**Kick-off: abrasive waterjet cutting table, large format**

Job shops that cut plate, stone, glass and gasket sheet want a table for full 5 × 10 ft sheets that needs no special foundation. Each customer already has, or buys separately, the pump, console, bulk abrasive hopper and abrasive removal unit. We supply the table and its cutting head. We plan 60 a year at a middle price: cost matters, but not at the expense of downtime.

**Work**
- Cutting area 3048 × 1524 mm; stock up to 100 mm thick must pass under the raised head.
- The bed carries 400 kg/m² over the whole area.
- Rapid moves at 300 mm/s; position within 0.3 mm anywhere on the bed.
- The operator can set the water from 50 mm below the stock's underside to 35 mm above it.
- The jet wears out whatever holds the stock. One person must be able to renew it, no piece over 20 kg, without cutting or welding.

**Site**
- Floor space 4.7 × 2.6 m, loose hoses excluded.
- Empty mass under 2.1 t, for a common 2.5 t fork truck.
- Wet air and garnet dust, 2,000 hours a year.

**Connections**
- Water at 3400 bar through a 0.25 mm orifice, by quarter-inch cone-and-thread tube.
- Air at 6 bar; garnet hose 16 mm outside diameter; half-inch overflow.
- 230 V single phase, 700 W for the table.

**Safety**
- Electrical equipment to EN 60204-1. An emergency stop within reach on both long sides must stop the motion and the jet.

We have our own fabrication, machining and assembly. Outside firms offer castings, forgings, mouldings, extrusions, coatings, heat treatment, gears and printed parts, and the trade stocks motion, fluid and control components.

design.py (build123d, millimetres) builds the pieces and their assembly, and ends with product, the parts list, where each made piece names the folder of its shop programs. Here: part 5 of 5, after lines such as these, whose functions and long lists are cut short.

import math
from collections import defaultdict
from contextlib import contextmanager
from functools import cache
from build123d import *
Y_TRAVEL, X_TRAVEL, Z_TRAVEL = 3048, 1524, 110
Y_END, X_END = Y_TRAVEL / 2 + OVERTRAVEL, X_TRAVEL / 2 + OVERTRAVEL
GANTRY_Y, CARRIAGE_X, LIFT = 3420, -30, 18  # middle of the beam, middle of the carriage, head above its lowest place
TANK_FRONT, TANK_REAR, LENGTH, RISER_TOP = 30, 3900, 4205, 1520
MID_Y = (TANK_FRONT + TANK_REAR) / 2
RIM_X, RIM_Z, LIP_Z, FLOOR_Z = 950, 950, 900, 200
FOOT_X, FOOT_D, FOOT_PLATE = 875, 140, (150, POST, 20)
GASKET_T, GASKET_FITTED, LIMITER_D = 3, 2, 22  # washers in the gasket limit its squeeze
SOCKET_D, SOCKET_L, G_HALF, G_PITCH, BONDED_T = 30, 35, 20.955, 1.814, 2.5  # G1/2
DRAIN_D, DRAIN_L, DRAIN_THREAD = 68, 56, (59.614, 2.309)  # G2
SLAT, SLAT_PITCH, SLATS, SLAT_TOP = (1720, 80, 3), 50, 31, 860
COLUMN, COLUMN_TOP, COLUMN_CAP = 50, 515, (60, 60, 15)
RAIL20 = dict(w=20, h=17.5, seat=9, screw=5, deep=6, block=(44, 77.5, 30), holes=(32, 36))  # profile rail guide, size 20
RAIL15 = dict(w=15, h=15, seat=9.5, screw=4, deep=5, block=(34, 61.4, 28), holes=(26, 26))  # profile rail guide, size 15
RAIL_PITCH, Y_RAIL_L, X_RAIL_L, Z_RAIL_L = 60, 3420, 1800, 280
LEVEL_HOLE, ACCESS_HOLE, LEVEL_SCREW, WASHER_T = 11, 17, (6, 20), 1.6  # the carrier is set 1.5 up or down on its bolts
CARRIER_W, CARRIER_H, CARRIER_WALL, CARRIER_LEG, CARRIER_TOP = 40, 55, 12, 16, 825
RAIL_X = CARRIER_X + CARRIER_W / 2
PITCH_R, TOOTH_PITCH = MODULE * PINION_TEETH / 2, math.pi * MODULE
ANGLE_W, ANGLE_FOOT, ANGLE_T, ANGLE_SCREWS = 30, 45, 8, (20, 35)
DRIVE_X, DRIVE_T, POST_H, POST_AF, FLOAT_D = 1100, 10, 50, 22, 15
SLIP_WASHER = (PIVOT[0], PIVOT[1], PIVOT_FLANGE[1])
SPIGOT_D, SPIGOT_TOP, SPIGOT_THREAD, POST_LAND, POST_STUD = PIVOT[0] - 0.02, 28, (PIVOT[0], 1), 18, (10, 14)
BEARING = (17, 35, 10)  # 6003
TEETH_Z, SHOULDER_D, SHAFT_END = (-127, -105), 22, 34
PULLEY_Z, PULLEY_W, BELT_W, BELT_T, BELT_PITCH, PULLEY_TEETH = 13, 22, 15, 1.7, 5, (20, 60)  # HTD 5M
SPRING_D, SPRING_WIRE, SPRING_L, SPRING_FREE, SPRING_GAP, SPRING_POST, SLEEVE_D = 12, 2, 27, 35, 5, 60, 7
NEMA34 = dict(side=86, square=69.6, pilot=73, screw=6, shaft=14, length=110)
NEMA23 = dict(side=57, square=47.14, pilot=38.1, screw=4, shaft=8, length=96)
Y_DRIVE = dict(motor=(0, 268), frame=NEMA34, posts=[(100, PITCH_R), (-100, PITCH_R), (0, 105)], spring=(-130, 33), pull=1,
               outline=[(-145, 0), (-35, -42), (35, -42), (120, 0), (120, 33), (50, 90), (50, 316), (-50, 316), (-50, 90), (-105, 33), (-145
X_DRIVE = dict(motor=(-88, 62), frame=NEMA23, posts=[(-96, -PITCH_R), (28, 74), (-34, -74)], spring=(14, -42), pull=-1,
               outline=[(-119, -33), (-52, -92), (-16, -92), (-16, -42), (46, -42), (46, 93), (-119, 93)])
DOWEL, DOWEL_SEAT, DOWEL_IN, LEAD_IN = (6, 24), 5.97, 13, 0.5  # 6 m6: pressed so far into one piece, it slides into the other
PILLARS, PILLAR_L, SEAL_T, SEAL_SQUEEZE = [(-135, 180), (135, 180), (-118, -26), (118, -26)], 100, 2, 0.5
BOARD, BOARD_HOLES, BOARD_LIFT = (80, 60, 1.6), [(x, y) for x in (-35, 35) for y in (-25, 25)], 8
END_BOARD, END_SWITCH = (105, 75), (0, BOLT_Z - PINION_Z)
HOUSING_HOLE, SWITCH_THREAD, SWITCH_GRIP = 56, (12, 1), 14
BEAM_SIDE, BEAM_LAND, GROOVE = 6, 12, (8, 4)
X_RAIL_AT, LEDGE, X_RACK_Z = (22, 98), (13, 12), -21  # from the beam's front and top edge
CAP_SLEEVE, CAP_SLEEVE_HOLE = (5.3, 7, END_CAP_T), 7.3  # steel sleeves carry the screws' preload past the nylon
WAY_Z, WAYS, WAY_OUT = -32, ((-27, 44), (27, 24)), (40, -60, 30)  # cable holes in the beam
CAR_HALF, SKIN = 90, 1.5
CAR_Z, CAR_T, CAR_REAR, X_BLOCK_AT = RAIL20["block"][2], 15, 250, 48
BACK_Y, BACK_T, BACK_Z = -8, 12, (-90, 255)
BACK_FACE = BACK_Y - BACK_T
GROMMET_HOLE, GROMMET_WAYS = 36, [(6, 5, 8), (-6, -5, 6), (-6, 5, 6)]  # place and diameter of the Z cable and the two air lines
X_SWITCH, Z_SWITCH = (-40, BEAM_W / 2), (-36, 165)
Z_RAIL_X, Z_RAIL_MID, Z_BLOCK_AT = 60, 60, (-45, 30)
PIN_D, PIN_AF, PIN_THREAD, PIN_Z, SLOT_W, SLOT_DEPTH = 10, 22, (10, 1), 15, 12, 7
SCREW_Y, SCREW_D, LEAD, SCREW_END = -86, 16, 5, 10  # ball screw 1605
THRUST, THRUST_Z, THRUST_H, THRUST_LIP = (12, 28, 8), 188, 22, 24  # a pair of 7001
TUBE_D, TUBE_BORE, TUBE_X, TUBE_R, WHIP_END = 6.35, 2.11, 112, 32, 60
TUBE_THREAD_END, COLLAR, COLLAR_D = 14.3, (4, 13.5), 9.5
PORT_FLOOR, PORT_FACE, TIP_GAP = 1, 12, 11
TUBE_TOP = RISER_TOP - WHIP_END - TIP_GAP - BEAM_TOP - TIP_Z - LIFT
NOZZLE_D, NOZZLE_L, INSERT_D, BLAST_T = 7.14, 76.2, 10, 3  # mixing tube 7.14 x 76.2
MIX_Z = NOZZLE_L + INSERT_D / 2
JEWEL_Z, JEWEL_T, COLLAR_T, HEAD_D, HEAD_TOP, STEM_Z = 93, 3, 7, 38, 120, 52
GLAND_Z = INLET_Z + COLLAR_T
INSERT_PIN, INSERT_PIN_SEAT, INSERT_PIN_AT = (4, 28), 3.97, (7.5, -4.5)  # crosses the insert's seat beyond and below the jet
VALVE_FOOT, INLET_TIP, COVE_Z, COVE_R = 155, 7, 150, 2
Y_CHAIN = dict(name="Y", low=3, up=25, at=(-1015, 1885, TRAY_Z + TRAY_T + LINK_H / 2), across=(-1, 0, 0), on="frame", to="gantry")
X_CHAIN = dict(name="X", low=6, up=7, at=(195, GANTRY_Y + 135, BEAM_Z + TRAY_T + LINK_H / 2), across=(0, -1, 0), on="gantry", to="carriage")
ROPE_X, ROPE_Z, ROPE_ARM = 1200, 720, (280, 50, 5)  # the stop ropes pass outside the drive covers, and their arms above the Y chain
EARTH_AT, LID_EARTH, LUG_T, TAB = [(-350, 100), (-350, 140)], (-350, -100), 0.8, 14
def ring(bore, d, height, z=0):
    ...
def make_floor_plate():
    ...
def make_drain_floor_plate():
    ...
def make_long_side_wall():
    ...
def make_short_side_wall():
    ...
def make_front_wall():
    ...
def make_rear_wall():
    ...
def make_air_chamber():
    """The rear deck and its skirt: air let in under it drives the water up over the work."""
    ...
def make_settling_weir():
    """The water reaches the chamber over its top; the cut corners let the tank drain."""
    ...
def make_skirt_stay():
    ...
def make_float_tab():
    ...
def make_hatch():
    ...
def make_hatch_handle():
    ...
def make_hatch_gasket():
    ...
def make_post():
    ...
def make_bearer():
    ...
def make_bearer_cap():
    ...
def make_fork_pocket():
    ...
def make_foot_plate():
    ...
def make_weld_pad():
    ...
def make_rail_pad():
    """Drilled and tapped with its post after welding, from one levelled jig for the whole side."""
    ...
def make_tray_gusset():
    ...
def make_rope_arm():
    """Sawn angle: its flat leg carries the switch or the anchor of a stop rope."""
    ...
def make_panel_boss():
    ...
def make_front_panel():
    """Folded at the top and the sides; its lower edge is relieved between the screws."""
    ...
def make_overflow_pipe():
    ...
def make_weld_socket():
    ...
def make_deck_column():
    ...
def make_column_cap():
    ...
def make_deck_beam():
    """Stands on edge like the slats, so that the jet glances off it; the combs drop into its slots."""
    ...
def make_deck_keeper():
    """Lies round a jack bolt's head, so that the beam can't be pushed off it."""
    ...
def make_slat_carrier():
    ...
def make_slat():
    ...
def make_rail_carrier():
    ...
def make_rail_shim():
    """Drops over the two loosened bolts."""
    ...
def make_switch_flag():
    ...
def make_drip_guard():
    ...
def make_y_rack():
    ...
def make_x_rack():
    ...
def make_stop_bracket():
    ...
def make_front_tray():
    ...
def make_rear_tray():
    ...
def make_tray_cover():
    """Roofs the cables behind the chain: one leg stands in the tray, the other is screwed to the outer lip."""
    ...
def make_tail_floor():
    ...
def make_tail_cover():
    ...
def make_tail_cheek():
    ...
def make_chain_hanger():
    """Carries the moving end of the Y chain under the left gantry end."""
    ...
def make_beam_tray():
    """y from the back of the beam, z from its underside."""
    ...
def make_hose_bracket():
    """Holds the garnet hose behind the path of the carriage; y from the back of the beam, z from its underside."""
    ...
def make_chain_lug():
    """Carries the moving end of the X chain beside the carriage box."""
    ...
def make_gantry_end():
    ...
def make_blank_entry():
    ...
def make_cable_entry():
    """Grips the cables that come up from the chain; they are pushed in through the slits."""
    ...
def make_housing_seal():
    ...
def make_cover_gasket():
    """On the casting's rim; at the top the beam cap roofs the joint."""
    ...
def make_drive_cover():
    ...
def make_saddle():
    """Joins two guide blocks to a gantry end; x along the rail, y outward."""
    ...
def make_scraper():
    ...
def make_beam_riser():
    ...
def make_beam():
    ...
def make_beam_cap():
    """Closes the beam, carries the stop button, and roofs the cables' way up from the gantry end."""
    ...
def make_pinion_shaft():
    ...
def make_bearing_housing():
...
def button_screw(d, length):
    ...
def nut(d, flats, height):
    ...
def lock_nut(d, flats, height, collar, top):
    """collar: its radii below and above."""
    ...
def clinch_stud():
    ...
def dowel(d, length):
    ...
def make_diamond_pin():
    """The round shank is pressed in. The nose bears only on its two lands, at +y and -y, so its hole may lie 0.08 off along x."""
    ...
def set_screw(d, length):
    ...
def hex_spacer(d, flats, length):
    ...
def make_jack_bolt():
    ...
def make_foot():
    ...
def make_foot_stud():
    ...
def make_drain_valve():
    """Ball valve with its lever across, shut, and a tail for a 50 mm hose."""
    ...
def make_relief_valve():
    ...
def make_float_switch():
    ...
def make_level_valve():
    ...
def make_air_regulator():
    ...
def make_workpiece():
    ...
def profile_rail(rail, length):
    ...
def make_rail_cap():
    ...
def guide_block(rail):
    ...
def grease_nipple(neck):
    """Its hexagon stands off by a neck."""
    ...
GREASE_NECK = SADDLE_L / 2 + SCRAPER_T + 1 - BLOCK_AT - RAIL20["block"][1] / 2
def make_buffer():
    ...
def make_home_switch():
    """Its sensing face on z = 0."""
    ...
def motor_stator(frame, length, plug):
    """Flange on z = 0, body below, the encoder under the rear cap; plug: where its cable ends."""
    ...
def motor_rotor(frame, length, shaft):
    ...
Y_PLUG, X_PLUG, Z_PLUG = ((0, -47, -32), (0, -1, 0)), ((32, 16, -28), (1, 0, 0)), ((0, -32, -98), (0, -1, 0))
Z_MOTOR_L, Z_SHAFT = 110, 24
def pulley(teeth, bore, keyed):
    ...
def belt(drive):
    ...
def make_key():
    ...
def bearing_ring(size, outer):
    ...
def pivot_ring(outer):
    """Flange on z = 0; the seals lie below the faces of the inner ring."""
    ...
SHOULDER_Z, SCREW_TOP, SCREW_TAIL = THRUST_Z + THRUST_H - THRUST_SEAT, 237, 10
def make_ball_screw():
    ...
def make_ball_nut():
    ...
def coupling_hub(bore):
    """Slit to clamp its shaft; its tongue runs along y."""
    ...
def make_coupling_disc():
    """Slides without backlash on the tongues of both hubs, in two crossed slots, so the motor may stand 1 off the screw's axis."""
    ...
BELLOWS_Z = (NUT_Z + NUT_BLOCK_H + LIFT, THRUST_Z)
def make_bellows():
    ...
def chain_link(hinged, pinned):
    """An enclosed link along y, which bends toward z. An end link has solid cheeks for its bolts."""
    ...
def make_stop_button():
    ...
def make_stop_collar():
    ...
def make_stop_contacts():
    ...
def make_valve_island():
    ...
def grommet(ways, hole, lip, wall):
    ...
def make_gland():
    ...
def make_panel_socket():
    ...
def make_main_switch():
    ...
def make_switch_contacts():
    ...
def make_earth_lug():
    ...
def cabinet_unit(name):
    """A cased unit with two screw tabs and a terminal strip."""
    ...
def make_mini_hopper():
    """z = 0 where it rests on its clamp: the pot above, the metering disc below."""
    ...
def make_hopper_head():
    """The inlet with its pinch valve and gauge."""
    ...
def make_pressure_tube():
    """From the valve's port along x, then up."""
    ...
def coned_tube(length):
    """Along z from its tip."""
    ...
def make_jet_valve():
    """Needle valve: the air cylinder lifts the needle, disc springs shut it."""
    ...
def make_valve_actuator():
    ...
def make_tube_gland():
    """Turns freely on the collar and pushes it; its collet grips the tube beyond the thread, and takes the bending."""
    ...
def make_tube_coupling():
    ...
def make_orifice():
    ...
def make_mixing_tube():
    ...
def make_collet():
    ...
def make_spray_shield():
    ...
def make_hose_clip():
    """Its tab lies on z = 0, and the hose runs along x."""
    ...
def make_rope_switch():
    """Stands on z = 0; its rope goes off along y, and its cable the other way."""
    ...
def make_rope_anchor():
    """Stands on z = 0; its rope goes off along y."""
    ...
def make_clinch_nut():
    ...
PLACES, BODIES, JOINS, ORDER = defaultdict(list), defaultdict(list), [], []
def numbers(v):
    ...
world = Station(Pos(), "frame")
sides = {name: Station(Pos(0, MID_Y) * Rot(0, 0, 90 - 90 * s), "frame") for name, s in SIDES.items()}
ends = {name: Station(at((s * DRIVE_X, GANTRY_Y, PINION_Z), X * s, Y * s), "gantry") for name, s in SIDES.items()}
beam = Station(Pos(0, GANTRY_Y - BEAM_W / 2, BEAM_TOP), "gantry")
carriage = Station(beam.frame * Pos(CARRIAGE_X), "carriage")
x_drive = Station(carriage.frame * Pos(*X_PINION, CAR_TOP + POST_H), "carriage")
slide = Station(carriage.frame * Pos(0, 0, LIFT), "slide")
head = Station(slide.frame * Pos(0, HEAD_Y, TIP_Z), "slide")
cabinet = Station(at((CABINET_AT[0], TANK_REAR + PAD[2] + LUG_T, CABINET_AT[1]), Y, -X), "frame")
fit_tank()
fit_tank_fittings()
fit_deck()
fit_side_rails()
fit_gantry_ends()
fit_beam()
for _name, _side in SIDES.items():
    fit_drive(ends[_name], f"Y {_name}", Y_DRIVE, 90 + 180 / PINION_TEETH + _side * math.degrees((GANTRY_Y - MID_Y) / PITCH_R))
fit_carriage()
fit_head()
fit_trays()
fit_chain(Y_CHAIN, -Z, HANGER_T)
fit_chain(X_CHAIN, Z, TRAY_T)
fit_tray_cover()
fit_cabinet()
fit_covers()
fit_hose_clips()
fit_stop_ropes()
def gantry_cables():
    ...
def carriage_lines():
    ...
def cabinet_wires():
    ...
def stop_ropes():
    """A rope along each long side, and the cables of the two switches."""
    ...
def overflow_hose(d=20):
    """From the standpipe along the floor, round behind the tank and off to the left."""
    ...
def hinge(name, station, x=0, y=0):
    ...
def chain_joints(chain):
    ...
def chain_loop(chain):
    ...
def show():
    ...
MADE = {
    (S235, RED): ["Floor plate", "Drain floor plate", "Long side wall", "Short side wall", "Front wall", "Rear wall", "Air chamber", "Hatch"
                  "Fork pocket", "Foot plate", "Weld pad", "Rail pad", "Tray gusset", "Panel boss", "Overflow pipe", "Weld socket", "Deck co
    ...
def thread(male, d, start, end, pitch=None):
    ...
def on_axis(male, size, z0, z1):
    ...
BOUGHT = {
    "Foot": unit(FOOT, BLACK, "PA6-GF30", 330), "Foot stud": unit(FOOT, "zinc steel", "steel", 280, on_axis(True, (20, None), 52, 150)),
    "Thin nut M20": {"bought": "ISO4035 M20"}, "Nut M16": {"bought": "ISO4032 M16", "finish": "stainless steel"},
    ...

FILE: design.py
THREADS = {
    "Head body": [on_axis(False, GLAND_THREAD, HEAD_TOP, 100), on_axis(True, STEM_THREAD, STEM_Z, 65),
                  thread(False, NIPPLE_THREAD[0], (-HEAD_D / 2, 0, MIX_Z), (NIPPLE_DEPTH - HEAD_D / 2, 0, MIX_Z), NIPPLE_THREAD[1])],
    "Gland nut": [on_axis(True, GLAND_THREAD, GLAND_Z, 119)], "Collet nut": [on_axis(False, STEM_THREAD, 63, 50.4)],
    "Garnet nipple": [on_axis(True, NIPPLE_THREAD, 3.5, 11)], "Inlet tube": [on_axis(True, INLET_THREAD, COVE_Z + COVE_R, INLET[6][1])],
    "Foot plate": [on_axis(False, (20, None), 0, FOOT_PLATE[2])], "Column cap": [on_axis(False, (16, None), 0, COLUMN_CAP[2])],
    "Gantry end": [thread(False, 12, (*END_SWITCH, -POST_H), (*END_SWITCH, -POST_H - SWITCH_GRIP), 1)],
    "Carriage plate": [thread(False, 12, (*X_SWITCH, CAR_Z), (*X_SWITCH, CAR_TOP), 1)],
    "Back plate": [thread(False, 12, (Z_SWITCH[0], BACK_FACE, Z_SWITCH[1]), (Z_SWITCH[0], BACK_Y, Z_SWITCH[1]), 1),
                   thread(False, PIN_THREAD[0], (0, BACK_FACE, PIN_Z), (0, BACK_Y, PIN_Z), PIN_THREAD[1])],
    "Drive post": [on_axis(True, (POST_STUD[0], None), POST_FOOT[0][1], POST_FOOT[2][1]), on_axis(True, SPIGOT_THREAD, DRIVE_T, SPIGOT_TOP)],
    "Stop post": [on_axis(True, PIN_THREAD, -BACK_T, STOP_POST[2][1])],
}


def pieces():
    made = {name: {"folder": name.lower().replace(" ", "_"), "material": material, "finish": finish} for (material, finish), names in MADE.items() for name in names}
    for name, threads in THREADS.items():
        made[name]["threads"] = threads
    norms = {"Cap screw": "ISO4762 {}", "Button screw": "ISO7380 {} with nylon patch, self-locking to DIN 267-28"}
    screws = {name: {"bought": norm.format(name.split()[-1]), "finish": "stainless steel"} for name in PLACES for kind, norm in norms.items() if name.startswith(kind)}
    return {**made, **BOUGHT, **screws}


if __name__ == "__main__":
    def copies(name, shape):
        return [place * shape for place in PLACES[name]]

    assembly = Compound(children=[
        *copies("Floor plate", make_floor_plate()),  # Floor plate
        *copies("Drain floor plate", make_drain_floor_plate()),  # Drain floor plate
        *copies("Bearer", make_bearer()),  # Bearer
        *copies("Fork pocket", make_fork_pocket()),  # Fork pocket
        *copies("Bearer cap", make_bearer_cap()),  # Bearer cap
        *copies("Foot plate", make_foot_plate()),  # Foot plate
        *copies("Overflow pipe", make_overflow_pipe()),  # Overflow pipe
        *copies("Weld socket", make_weld_socket()),  # Weld socket
        *copies("Deck column", make_deck_column()),  # Deck column
        *copies("Column cap", make_column_cap()),  # Column cap
        *copies("Long side wall", make_long_side_wall()),  # Long side wall
        *copies("Short side wall", make_short_side_wall()),  # Short side wall
        *copies("Post", make_post()),  # Post
        *copies("Weld pad", make_weld_pad()),  # Weld pad
        *copies("Rail pad", make_rail_pad()),  # Rail pad
        *copies("Tray gusset", make_tray_gusset()),  # Tray gusset
        *copies("Rope arm", make_rope_arm()),  # Rope arm
        *copies("Front wall", make_front_wall()),  # Front wall
        *copies("Rear wall", make_rear_wall()),  # Rear wall
        *copies("Air chamber", make_air_chamber()),  # Air chamber
        *copies("Skirt stay", make_skirt_stay()),  # Skirt stay
        *copies("Float tab", make_float_tab()),  # Float tab
        *copies("Settling weir", make_settling_weir()),  # Settling weir
        *copies("Drain socket", ring(DRAIN_THREAD[0], DRAIN_D, DRAIN_L)),  # Drain socket
        *copies("Panel boss", make_panel_boss()),  # Panel boss
        *copies("Foot", make_foot()),  # Foot
        *copies("Foot stud", make_foot_stud()),  # Foot stud
        *copies("Thin nut M20", nut(20, 30, 10)),  # Thin nut M20
        *copies("Front panel", make_front_panel()),  # Front panel
        *copies("Hatch gasket", make_hatch_gasket()),  # Hatch gasket
        *copies("Large washer M6", ring(6.6, LIMITER_D, 2)),  # Large washer M6
        *copies("Hatch", make_hatch()),  # Hatch
        *copies("Hatch handle", make_hatch_handle()),  # Hatch handle
        *copies("Bonded seal M6", ring(6.7, 11, 1)),  # Bonded seal M6
        *copies("Bonded seal 21", ring(21.5, 28.6, BONDED_T)),  # Bonded seal 21
        *copies("Level valve", make_level_valve()),  # Level valve
        *copies("Relief valve", make_relief_valve()),  # Relief valve
        *copies("Drain valve", make_drain_valve()),  # Drain valve
        *copies("Float switch", make_float_switch()),  # Float switch
        *copies("Thin nut M10", nut(10, 16, 5)),  # Thin nut M10
        *copies("Air regulator", make_air_regulator()),  # Air regulator
        *copies("Nut M16", nut(16, 24, 14.8)),  # Nut M16
        *copies("Jack bolt", make_jack_bolt()),  # Jack bolt
        *copies("Deck beam", make_deck_beam()),  # Deck beam
        *copies("Slat carrier", make_slat_carrier()),  # Slat carrier
        *copies("Deck keeper", make_deck_keeper()),  # Deck keeper
        *copies("Slat", make_slat()),  # Slat
        *copies("Workpiece", make_workpiece()),  # Workpiece
        *copies("Rail carrier", make_rail_carrier()),  # Rail carrier
        *copies("Rail shim", make_rail_shim()),  # Rail shim
        *copies("Washer M8", ring(8.4, 16, WASHER_T)),  # Washer M8
        *copies("Set screw M6x20", set_screw(*LEVEL_SCREW)),  # Set screw M6x20
        *copies("Switch flag", make_switch_flag()),  # Switch flag
        *copies("Y rack", make_y_rack()),  # Y rack
        *copies("Y rail", profile_rail(RAIL20, Y_RAIL_L)),  # Y rail
        *copies("Guide block 20", guide_block(RAIL20)),  # Guide block 20
        *copies("Rail cap", make_rail_cap()),  # Rail cap
        *copies("Grease nipple", grease_nipple(0)),  # Grease nipple
        *copies("Long grease nipple", grease_nipple(GREASE_NECK)),  # Long grease nipple
        *copies("Saddle", make_saddle()),  # Saddle
        *copies("Dowel 6x24", dowel(*DOWEL)),  # Dowel 6x24
        *copies("Diamond pin", make_diamond_pin()),  # Diamond pin
        *copies("Scraper", make_scraper()),  # Scraper
        *copies("Stop bracket", make_stop_bracket()),  # Stop bracket
        *copies("Buffer", make_buffer()),  # Buffer
        *copies("Drip guard", make_drip_guard()),  # Drip guard
        *copies("Gantry end", make_gantry_end()),  # Gantry end
        *copies("Housing seal", make_housing_seal()),  # Housing seal
        *copies("Home switch", make_home_switch()),  # Home switch
        *copies("Thin nut M12", nut(12, 18, 6)),  # Thin nut M12
        *copies("Board spacer", hex_spacer(3, 5.5, BOARD_LIFT)),  # Board spacer
        *copies("End board", make_end_board()),  # End board
        *copies("Chain hanger", make_chain_hanger()),  # Chain hanger
        *copies("Beam", make_beam()),  # Beam
        *copies("Beam grommet", grommet([(0, 0, 26)], WAY_OUT[2], 1.5, BEAM_SIDE)),  # Beam grommet
        *copies("Beam riser", make_beam_riser()),  # Beam riser
        *copies("X rail", profile_rail(RAIL20, X_RAIL_L)),  # X rail
        *copies("X rack", make_x_rack()),  # X rack
        *copies("Beam tray", make_beam_tray()),  # Beam tray
        *copies("Spring bracket", make_spring_bracket()),  # Spring bracket
        *copies("Drive post", make_drive_post()),  # Drive post
        *copies("Slip washer", ring(*SLIP_WASHER)),  # Slip washer
        *copies("Pivot bearing outer", pivot_ring(True)),  # Pivot bearing outer
        *copies("Pivot bearing inner", pivot_ring(False)),  # Pivot bearing inner
        *copies("Lock nut M12", lock_nut(12, 18, 10.8, (8.45, 7.2), 14.4)),  # Lock nut M12
        *copies("Bearing housing", make_bearing_housing()),  # Bearing housing
        *copies("Pinion shaft", make_pinion_shaft()),  # Pinion shaft
        *copies("Bearing 6003 outer", bearing_ring(BEARING, True)),  # Bearing 6003 outer
        *copies("Bearing 6003 inner", bearing_ring(BEARING, False)),  # Bearing 6003 inner
        *copies("Outer spacer", make_outer_spacer()),  # Outer spacer
        *copies("Inner spacer", make_inner_spacer()),  # Inner spacer
        *copies("Y drive plate", make_y_drive_plate()),  # Y drive plate
        *copies("Pulley spacer", make_pulley_spacer()),  # Pulley spacer
        *copies("Key", make_key()),  # Key
        *copies("Shaft pulley", pulley(PULLEY_TEETH[1], BEARING[0], True)),  # Shaft pulley
        *copies("Y motor stator", motor_stator(NEMA34, NEMA34["length"], Y_PLUG)),  # Y motor stator
        *copies("Y motor rotor", motor_rotor(NEMA34, NEMA34["length"], SHAFT_END)),  # Y motor rotor
        *copies("Washer M6", ring(6.4, 12, 1.6)),  # Washer M6
        *copies("Y motor pulley", pulley(PULLEY_TEETH[0], NEMA34["shaft"], True)),  # Y motor pulley
        *copies("Set screw M4x6", set_screw(4, 6)),  # Set screw M4x6
        *copies("Y belt", belt(Y_DRIVE)),  # Y belt
        *copies("Spring sleeve", ring(5.2, SLEEVE_D, SPRING_GAP + ANGLE_T + SPRING_L)),  # Spring sleeve
        *copies("Mesh spring", make_mesh_spring()),  # Mesh spring
        *copies("Large washer M5", ring(5.3, 15, 1.2)),  # Large washer M5
        *copies("Carriage plate", make_carriage_plate()),  # Carriage plate
        *copies("Carriage knee", make_carriage_knee()),  # Carriage knee
        *copies("X drive plate", make_x_drive_plate()),  # X drive plate
        *copies("X motor stator", motor_stator(NEMA23, NEMA23["length"], X_PLUG)),  # X motor stator
        *copies("X motor rotor", motor_rotor(NEMA23, NEMA23["length"], SHAFT_END)),  # X motor rotor
        *copies("Washer M4", ring(4.3, 9, 0.8)),  # Washer M4
        *copies("X motor pulley", pulley(PULLEY_TEETH[0], NEMA23["shaft"], False)),  # X motor pulley
        *copies("X belt", belt(X_DRIVE)),  # X belt
        *copies("Back plate", make_back_plate()),  # Back plate
        *copies("Stop post", make_stop_post()),  # Stop post
        *copies("Z rail", profile_rail(RAIL15, Z_RAIL_L)),  # Z rail
        *copies("Guide block 15", guide_block(RAIL15)),  # Guide block 15
        *copies("Sole plate", make_sole_plate()),  # Sole plate
        *copies("Slide plate", make_slide_plate()),  # Slide plate
        *copies("Head bracket", make_head_bracket()),  # Head bracket
        *copies("Nut block", make_nut_block()),  # Nut block
        *copies("Ball nut", make_ball_nut()),  # Ball nut
        *copies("Ball screw", make_ball_screw()),  # Ball screw
        *copies("Screw sheath", make_screw_sheath()),  # Screw sheath
        *copies("Bellows", make_bellows()),  # Bellows
        *copies("Thrust block", make_thrust_block()),  # Thrust block
        *copies("Bearing 7001 outer", bearing_ring(THRUST, True)),  # Bearing 7001 outer
        *copies("Bearing 7001 inner", bearing_ring(THRUST, False)),  # Bearing 7001 inner
        *copies("Screw lock nut", nut(12, 17, 8)),  # Screw lock nut
        *copies("Bearing retainer", make_bearing_retainer()),  # Bearing retainer
        *copies("Coupling", coupling_hub(SCREW_TAIL)),  # Coupling
        *copies("Coupling disc", make_coupling_disc()),  # Coupling disc
        *copies("Coupling motor hub", coupling_hub(NEMA23["shaft"])),  # Coupling motor hub
        *copies("Motor plate", make_motor_plate()),  # Motor plate
        *copies("Z motor stator", motor_stator(NEMA23, Z_MOTOR_L, Z_PLUG)),  # Z motor stator
        *copies("Z motor rotor", motor_rotor(NEMA23, Z_MOTOR_L, Z_SHAFT)),  # Z motor rotor
        *copies("Carriage board", make_carriage_board()),  # Carriage board
        *copies("Valve island", make_valve_island()),  # Valve island
        *copies("Z cover", make_z_cover()),  # Z cover
        *copies("Clinch nut M4", make_clinch_nut()),  # Clinch nut M4
        *copies("Box side", make_box_side()),  # Box side
        *copies("Carriage box", make_carriage_box()),  # Carriage box
        *copies("Grommet", grommet(GROMMET_WAYS, GROMMET_HOLE, 3, SKIN)),  # Grommet
        *copies("Chain lug", make_chain_lug()),  # Chain lug
        *copies("Hopper clamp", make_hopper_clamp()),  # Hopper clamp
        *copies("Mini hopper", make_mini_hopper()),  # Mini hopper
        *copies("Hopper head", make_hopper_head()),  # Hopper head
        *copies("Set screw M6x10", set_screw(6, 10)),  # Set screw M6x10
        *copies("Head body", make_head_body()),  # Head body
        *copies("Dowel 4x28", dowel(*INSERT_PIN)),  # Dowel 4x28
        *copies("Mixing insert", make_mixing_insert()),  # Mixing insert
        *copies("Garnet nipple", make_garnet_nipple()),  # Garnet nipple
        *copies("Orifice", make_orifice()),  # Orifice
        *copies("Inlet tube", make_inlet_tube()),  # Inlet tube
        *copies("Gland nut", make_gland_nut()),  # Gland nut
        *copies("Jet valve", make_jet_valve()),  # Jet valve
        *copies("Valve actuator", make_valve_actuator()),  # Valve actuator
        *copies("Mixing tube", make_mixing_tube()),  # Mixing tube
        *copies("Collet", make_collet()),  # Collet
        *copies("Collet nut", make_collet_nut()),  # Collet nut
        *copies("Blast disc", ring(7.1, 22, BLAST_T)),  # Blast disc
        *copies("Spray shield", make_spray_shield()),  # Spray shield
        *copies("Head clamp", make_head_clamp()),  # Head clamp
        *copies("Pressure tube", make_pressure_tube()),  # Pressure tube
        *copies("Tube guide", make_tube_guide()),  # Tube guide
        *copies("Tube gland", make_tube_gland()),  # Tube gland
        *copies("Tube collar", ring(TUBE_D, COLLAR_D, COLLAR[1] - COLLAR[0], COLLAR[0])),  # Tube collar
        *copies("Tube coupling", make_tube_coupling()),  # Tube coupling
        *copies("Whip end", coned_tube(WHIP_END)),  # Whip end
        *copies("Front tray", make_front_tray()),  # Front tray
        *copies("Rear tray", make_rear_tray()),  # Rear tray
        *copies("Tail floor", make_tail_floor()),  # Tail floor
        *copies("Tail cheek", make_tail_cheek()),  # Tail cheek
        *copies("Tail cover", make_tail_cover()),  # Tail cover
        *copies("Tray cover", make_tray_cover()),  # Tray cover
        *copies("Chain fixed end", chain_link(False, True)),  # Chain fixed end
        *copies("Chain link", chain_link(True, True)),  # Chain link
        *copies("Chain moving end", chain_link(True, False)),  # Chain moving end
        *copies("Lock nut M5", lock_nut(5, 8, 4.7, (3.75, 3.2), 6.2)),  # Lock nut M5
        *copies("Cabinet", make_cabinet()),  # Cabinet
        *copies("Cabinet side", make_cabinet_side()),  # Cabinet side
        *copies("Cabinet frame", make_cabinet_frame()),  # Cabinet frame
        *copies("Cabinet gasket", make_cabinet_gasket()),  # Cabinet gasket
        *copies("Unit stud", clinch_stud()),  # Unit stud
        *copies("Earth stud", clinch_stud()),  # Earth stud
        *copies("Earth washer", ring(4.3, 8, LUG_T)),  # Earth washer
        *copies("Earth lug", make_earth_lug()),  # Earth lug
        *copies("Nut M4", nut(4, 7, 3.2)),  # Nut M4
        *copies("Toothed washer M8", ring(8.4, 15, LUG_T)),  # Toothed washer M8
        *copies("Bonded seal M8", ring(8.7, 14, 1)),  # Bonded seal M8
        *copies("Cable gland", make_gland()),  # Cable gland
        *copies("Thin nut M16", nut(16, 22, 5)),  # Thin nut M16
        *copies("Mains socket", make_panel_socket()),  # Mains socket
        *copies("Console socket", make_panel_socket()),  # Console socket
        *copies("Main switch", make_main_switch()),  # Main switch
        *copies("Switch contacts", make_switch_contacts()),  # Switch contacts
        *copies("Servo drive", cabinet_unit("Servo drive")),  # Servo drive
        *copies("Motion controller", cabinet_unit("Motion controller")),  # Motion controller
        *copies("Safety relay", cabinet_unit("Safety relay")),  # Safety relay
        *copies("Contactor", cabinet_unit("Contactor")),  # Contactor
        *copies("Mains filter", cabinet_unit("Mains filter")),  # Mains filter
        *copies("Circuit breaker", cabinet_unit("Circuit breaker")),  # Circuit breaker
        *copies("Motor supply", cabinet_unit("Motor supply")),  # Motor supply
        *copies("Control supply", cabinet_unit("Control supply")),  # Control supply
        *copies("Cabinet lid", make_cabinet_lid()),  # Cabinet lid
        *copies("Beam cap", make_beam_cap()),  # Beam cap
        *copies("Cap sleeve", ring(*CAP_SLEEVE)),  # Cap sleeve
        *copies("Stop collar", make_stop_collar()),  # Stop collar
        *copies("Stop button", make_stop_button()),  # Stop button
        *copies("Stop contacts", make_stop_contacts()),  # Stop contacts
        *copies("Blank entry", make_blank_entry()),  # Blank entry
        *copies("Cover pillar", hex_spacer(5, 8, PILLAR_L)),  # Cover pillar
        *copies("Cover gasket", make_cover_gasket()),  # Cover gasket
        *copies("Drive cover", make_drive_cover()),  # Drive cover
        *copies("Sealing washer", ring(5, 12, SEAL_T)),  # Sealing washer
        *copies("Cable entry", make_cable_entry()),  # Cable entry
        *copies("Hose bracket", make_hose_bracket()),  # Hose bracket
        *copies("Hose clip", make_hose_clip()),  # Hose clip
        *copies("Rope anchor", make_rope_anchor()),  # Rope anchor
        *copies("Rope switch", make_rope_switch()),  # Rope switch
        *copies("Button screw M4x8", button_screw(4, 8)),  # Button screw M4x8
        *copies("Button screw M4x10", button_screw(4, 10)),  # Button screw M4x10
        *copies("Button screw M4x16", button_screw(4, 16)),  # Button screw M4x16
        *copies("Button screw M5x10", button_screw(5, 10)),  # Button screw M5x10
        *copies("Button screw M5x12", button_screw(5, 12)),  # Button screw M5x12
        *copies("Button screw M5x16", button_screw(5, 16)),  # Button screw M5x16
        *copies("Button screw M6x12", button_screw(6, 12)),  # Button screw M6x12
        *copies("Button screw M6x16", button_screw(6, 16)),  # Button screw M6x16
        *copies("Button screw M8x12", button_screw(8, 12)),  # Button screw M8x12
        *copies("Cap screw M3x6", cap_screw(3, 6)),  # Cap screw M3x6
        *copies("Cap screw M4x12", cap_screw(4, 12)),  # Cap screw M4x12
        *copies("Cap screw M4x16", cap_screw(4, 16)),  # Cap screw M4x16
        *copies("Cap screw M4x20", cap_screw(4, 20)),  # Cap screw M4x20
        *copies("Cap screw M5x12", cap_screw(5, 12)),  # Cap screw M5x12
        *copies("Cap screw M5x16", cap_screw(5, 16)),  # Cap screw M5x16
        *copies("Cap screw M5x20", cap_screw(5, 20)),  # Cap screw M5x20
        *copies("Cap screw M5x25", cap_screw(5, 25)),  # Cap screw M5x25
        *copies("Cap screw M5x30", cap_screw(5, 30)),  # Cap screw M5x30
        *copies("Cap screw M5x45", cap_screw(5, 45)),  # Cap screw M5x45
        *copies("Cap screw M5x55", cap_screw(5, 55)),  # Cap screw M5x55
        *copies("Cap screw M6x20", cap_screw(6, 20)),  # Cap screw M6x20
        *copies("Cap screw M6x25", cap_screw(6, 25)),  # Cap screw M6x25
        *copies("Cap screw M6x40", cap_screw(6, 40)),  # Cap screw M6x40
        *copies("Cap screw M8x25", cap_screw(8, 25)),  # Cap screw M8x25
        *copies("Cap screw M8x30", cap_screw(8, 30)),  # Cap screw M8x30
    ])

    DRIVES = [("Y right", "Y", 1, ends["right"], Y_DRIVE), ("Y left", "Y", 2, ends["left"], Y_DRIVE), ("X", "X", 1, x_drive, X_DRIVE)]
    PER_MM = math.degrees(1 / PITCH_R)
    product = {
        "name": "CNC abrasive waterjet table 3048 x 1524",
        "yearly": 60,
        "pieces": pieces(),
        "bodies": dict(BODIES),
        "joins": JOINS,
        "joints": [
            {"name": "Y", "type": "slide", "on": "frame", "moves": "gantry", "at": [RAIL_X, GANTRY_Y, CARRIER_TOP + 10], "axis": [0, 1, 0],
             "range": [MID_Y + s * Y_END - GANTRY_Y for s in (-1, 1)]},
            {"name": "X", "type": "slide", "on": "gantry", "moves": "carriage", "at": numbers(carriage.point(0, X_RAIL_AT[0], 10)), "axis": [1, 0, 0],
             "range": [s * X_END - CARRIAGE_X for s in (-1, 1)]},
            {"name": "Z", "type": "slide", "on": "carriage", "moves": "slide", "at": numbers(slide.point(Z_RAIL_X, BACK_FACE - 8, 0)), "axis": [0, 0, 1],
             "range": [-LIFT, Z_TRAVEL - LIFT]},
            *[hinge(f"{name} pinion", station) for name, _, _, station, _ in DRIVES],
            *[hinge(f"{name} rotor", station, *drive["motor"]) for name, _, _, station, drive in DRIVES],
            {**hinge("Z screw", carriage), "at": numbers(carriage.point(0, SCREW_Y, SHOULDER_Z + THRUST[2]))},
            *chain_joints(Y_CHAIN), *chain_joints(X_CHAIN),
        ],
        "loops": [chain_loop(Y_CHAIN), chain_loop(X_CHAIN)],
        "stops": [
            {"joint": "Y", "at": MID_Y - Y_END - GANTRY_Y, "between": ["Scraper-2", "Buffer-1"]},
            {"joint": "Y", "at": MID_Y + Y_END - GANTRY_Y, "between": ["Scraper-1", "Buffer-2"]},
            {"joint": "X", "at": -X_END - CARRIAGE_X, "between": ["Carriage box-1", "Buffer-5"]},
            {"joint": "X", "at": X_END - CARRIAGE_X, "between": ["Box side-1", "Buffer-6"]},
            *[{"joint": "Z", "at": z - LIFT, "between": ["Slide plate-1", "Stop post-1"]} for z in (0, Z_TRAVEL)],
        ],
        "couples": [
            *[{"follows": f"{name} pinion", "drive": axis, "ratio": PER_MM if name == "Y right" else -PER_MM, "between": [f"Pinion shaft-{k + 1}", f"{axis} rack-{n}"]}
              for k, (name, axis, n, _, _) in enumerate(DRIVES)],
            *[{"follows": f"{name} rotor", "drive": f"{name} pinion", "between": [f"{axis} motor pulley-{n}", f"Shaft pulley-{k + 1}"], "belt": f"{axis} belt-{n}"}
              for k, (name, axis, n, _, _) in enumerate(DRIVES)],
            {"follows": "Z screw", "drive": "Z", "ratio": -360 / LEAD, "between": ["Ball screw-1", "Ball nut-1"], "unit": True},
        ],
        # Thrust at 90 % through the 3:1 belt and the 15 mm pinion, or the 5 mm lead; rated at speed, peak from the holding torque.
        "drives": [
            *[{"joint": "Y", "by": [f"Y motor stator-{n}", f"Y motor rotor-{n}"], "rated": 540, "peak": 810, "speed": 333} for n in (1, 2)],
            {"joint": "X", "by": ["X motor stator-1", "X motor rotor-1"], "rated": 250, "peak": 360, "speed": 333},
            {"joint": "Z", "by": ["Z motor stator-1", "Z motor rotor-1"], "rated": 800, "peak": 1300, "speed": 60, "brake": True},
        ],
        "tools": [{"on": "Mixing tube-1", "at": numbers(head.point(0, 0, 0)), "payload_kg": 2.8}],  # no payload but the jet's reaction of 27 N, which acts upward
        "springs": [{"copy": "Bellows-1", "from": ["slide", numbers(carriage.point(0, SCREW_Y, BELLOWS_Z[0]))], "to": ["carriage", numbers(carriage.point(0, SCREW_Y, BELLOWS_Z[1]))]}],

        # Mains 110 to 230 V, 6 A: mains socket, main switch, 10 A breaker with 30 mA trip, filter, then the control supply and, through the contactor, the motor supply.
        # Earth: from the socket to a stud of its own; a second stud takes the filter and the lead to the lid's stud.
        # 48 V, 10 A from the motor supply: four drives of 8 A. Y left and Y right (6 A), X (4 A) and Z (3 A) each have one 8 mm cable with motor and encoder cores;
        #   the Z cable also has the cores of the brake, which its drive releases.
        # 24 V, 3 A from the control supply: motion controller (step and direction to each drive, network to the console), safety relay, level valve, float switch,
        #   and through a 6 mm cable each the three boards.
        # Gantry end boards: a home switch and a stop button each. Carriage board: the X and Z home switches, and the drivers of the jet valve and the garnet valve.
        # Both channels of the stop buttons and of the rope switches run in series, by way of the controller's terminal strip, to the safety relay.
        #   It signals the controller to brake the axes, and 0.5 s later its delayed contact drops the contactor, which cuts the drives;
        #   two of its instant contacts in series feed both valve coils by a core of their own, so that the jet valve shuts by its springs even if its driver has shorted.
        #   The console socket carries the stop on to the pump.
        # The float switch lies in series with the level valve's fill coil: at 905, 45 under the rim, no more air goes in. The relief valve holds the chamber to 0.09 bar; it needs 0.065.
        # A switch on a flag stops its axis. Woken on one, the controller backs off 25 at low current, and goes the other way if it meets the buffer.
        # Air at 6 bar: regulator, valve island, jet valve and mini hopper; at 1 bar to the air chamber. The pressure tube and the garnet hose go off to pump and bulk hopper.
        "cables": gantry_cables() + carriage_lines() + cabinet_wires() + stop_ropes() + overflow_hose(),
        "order": ORDER,
        "show": show(),
        "carries": [{"on": [f"Slat-{k + 1}" for k in range(2 * SLATS)], "newtons": 18250}],
        "spec": {"grams": 1705000, "size": [2 * (RIM_X + ROPE_ARM[0]), LENGTH, None], "volts": 230, "watts": 700,
                 "flows": [{"of": "water", "bar": 3400, "in": numbers(head.point(TUBE_X, 0, TUBE_TOP + TIP_GAP + WHIP_END - 2)), "out": numbers(head.point(0, 0, 2)), "bore": 0.25}]},
    }
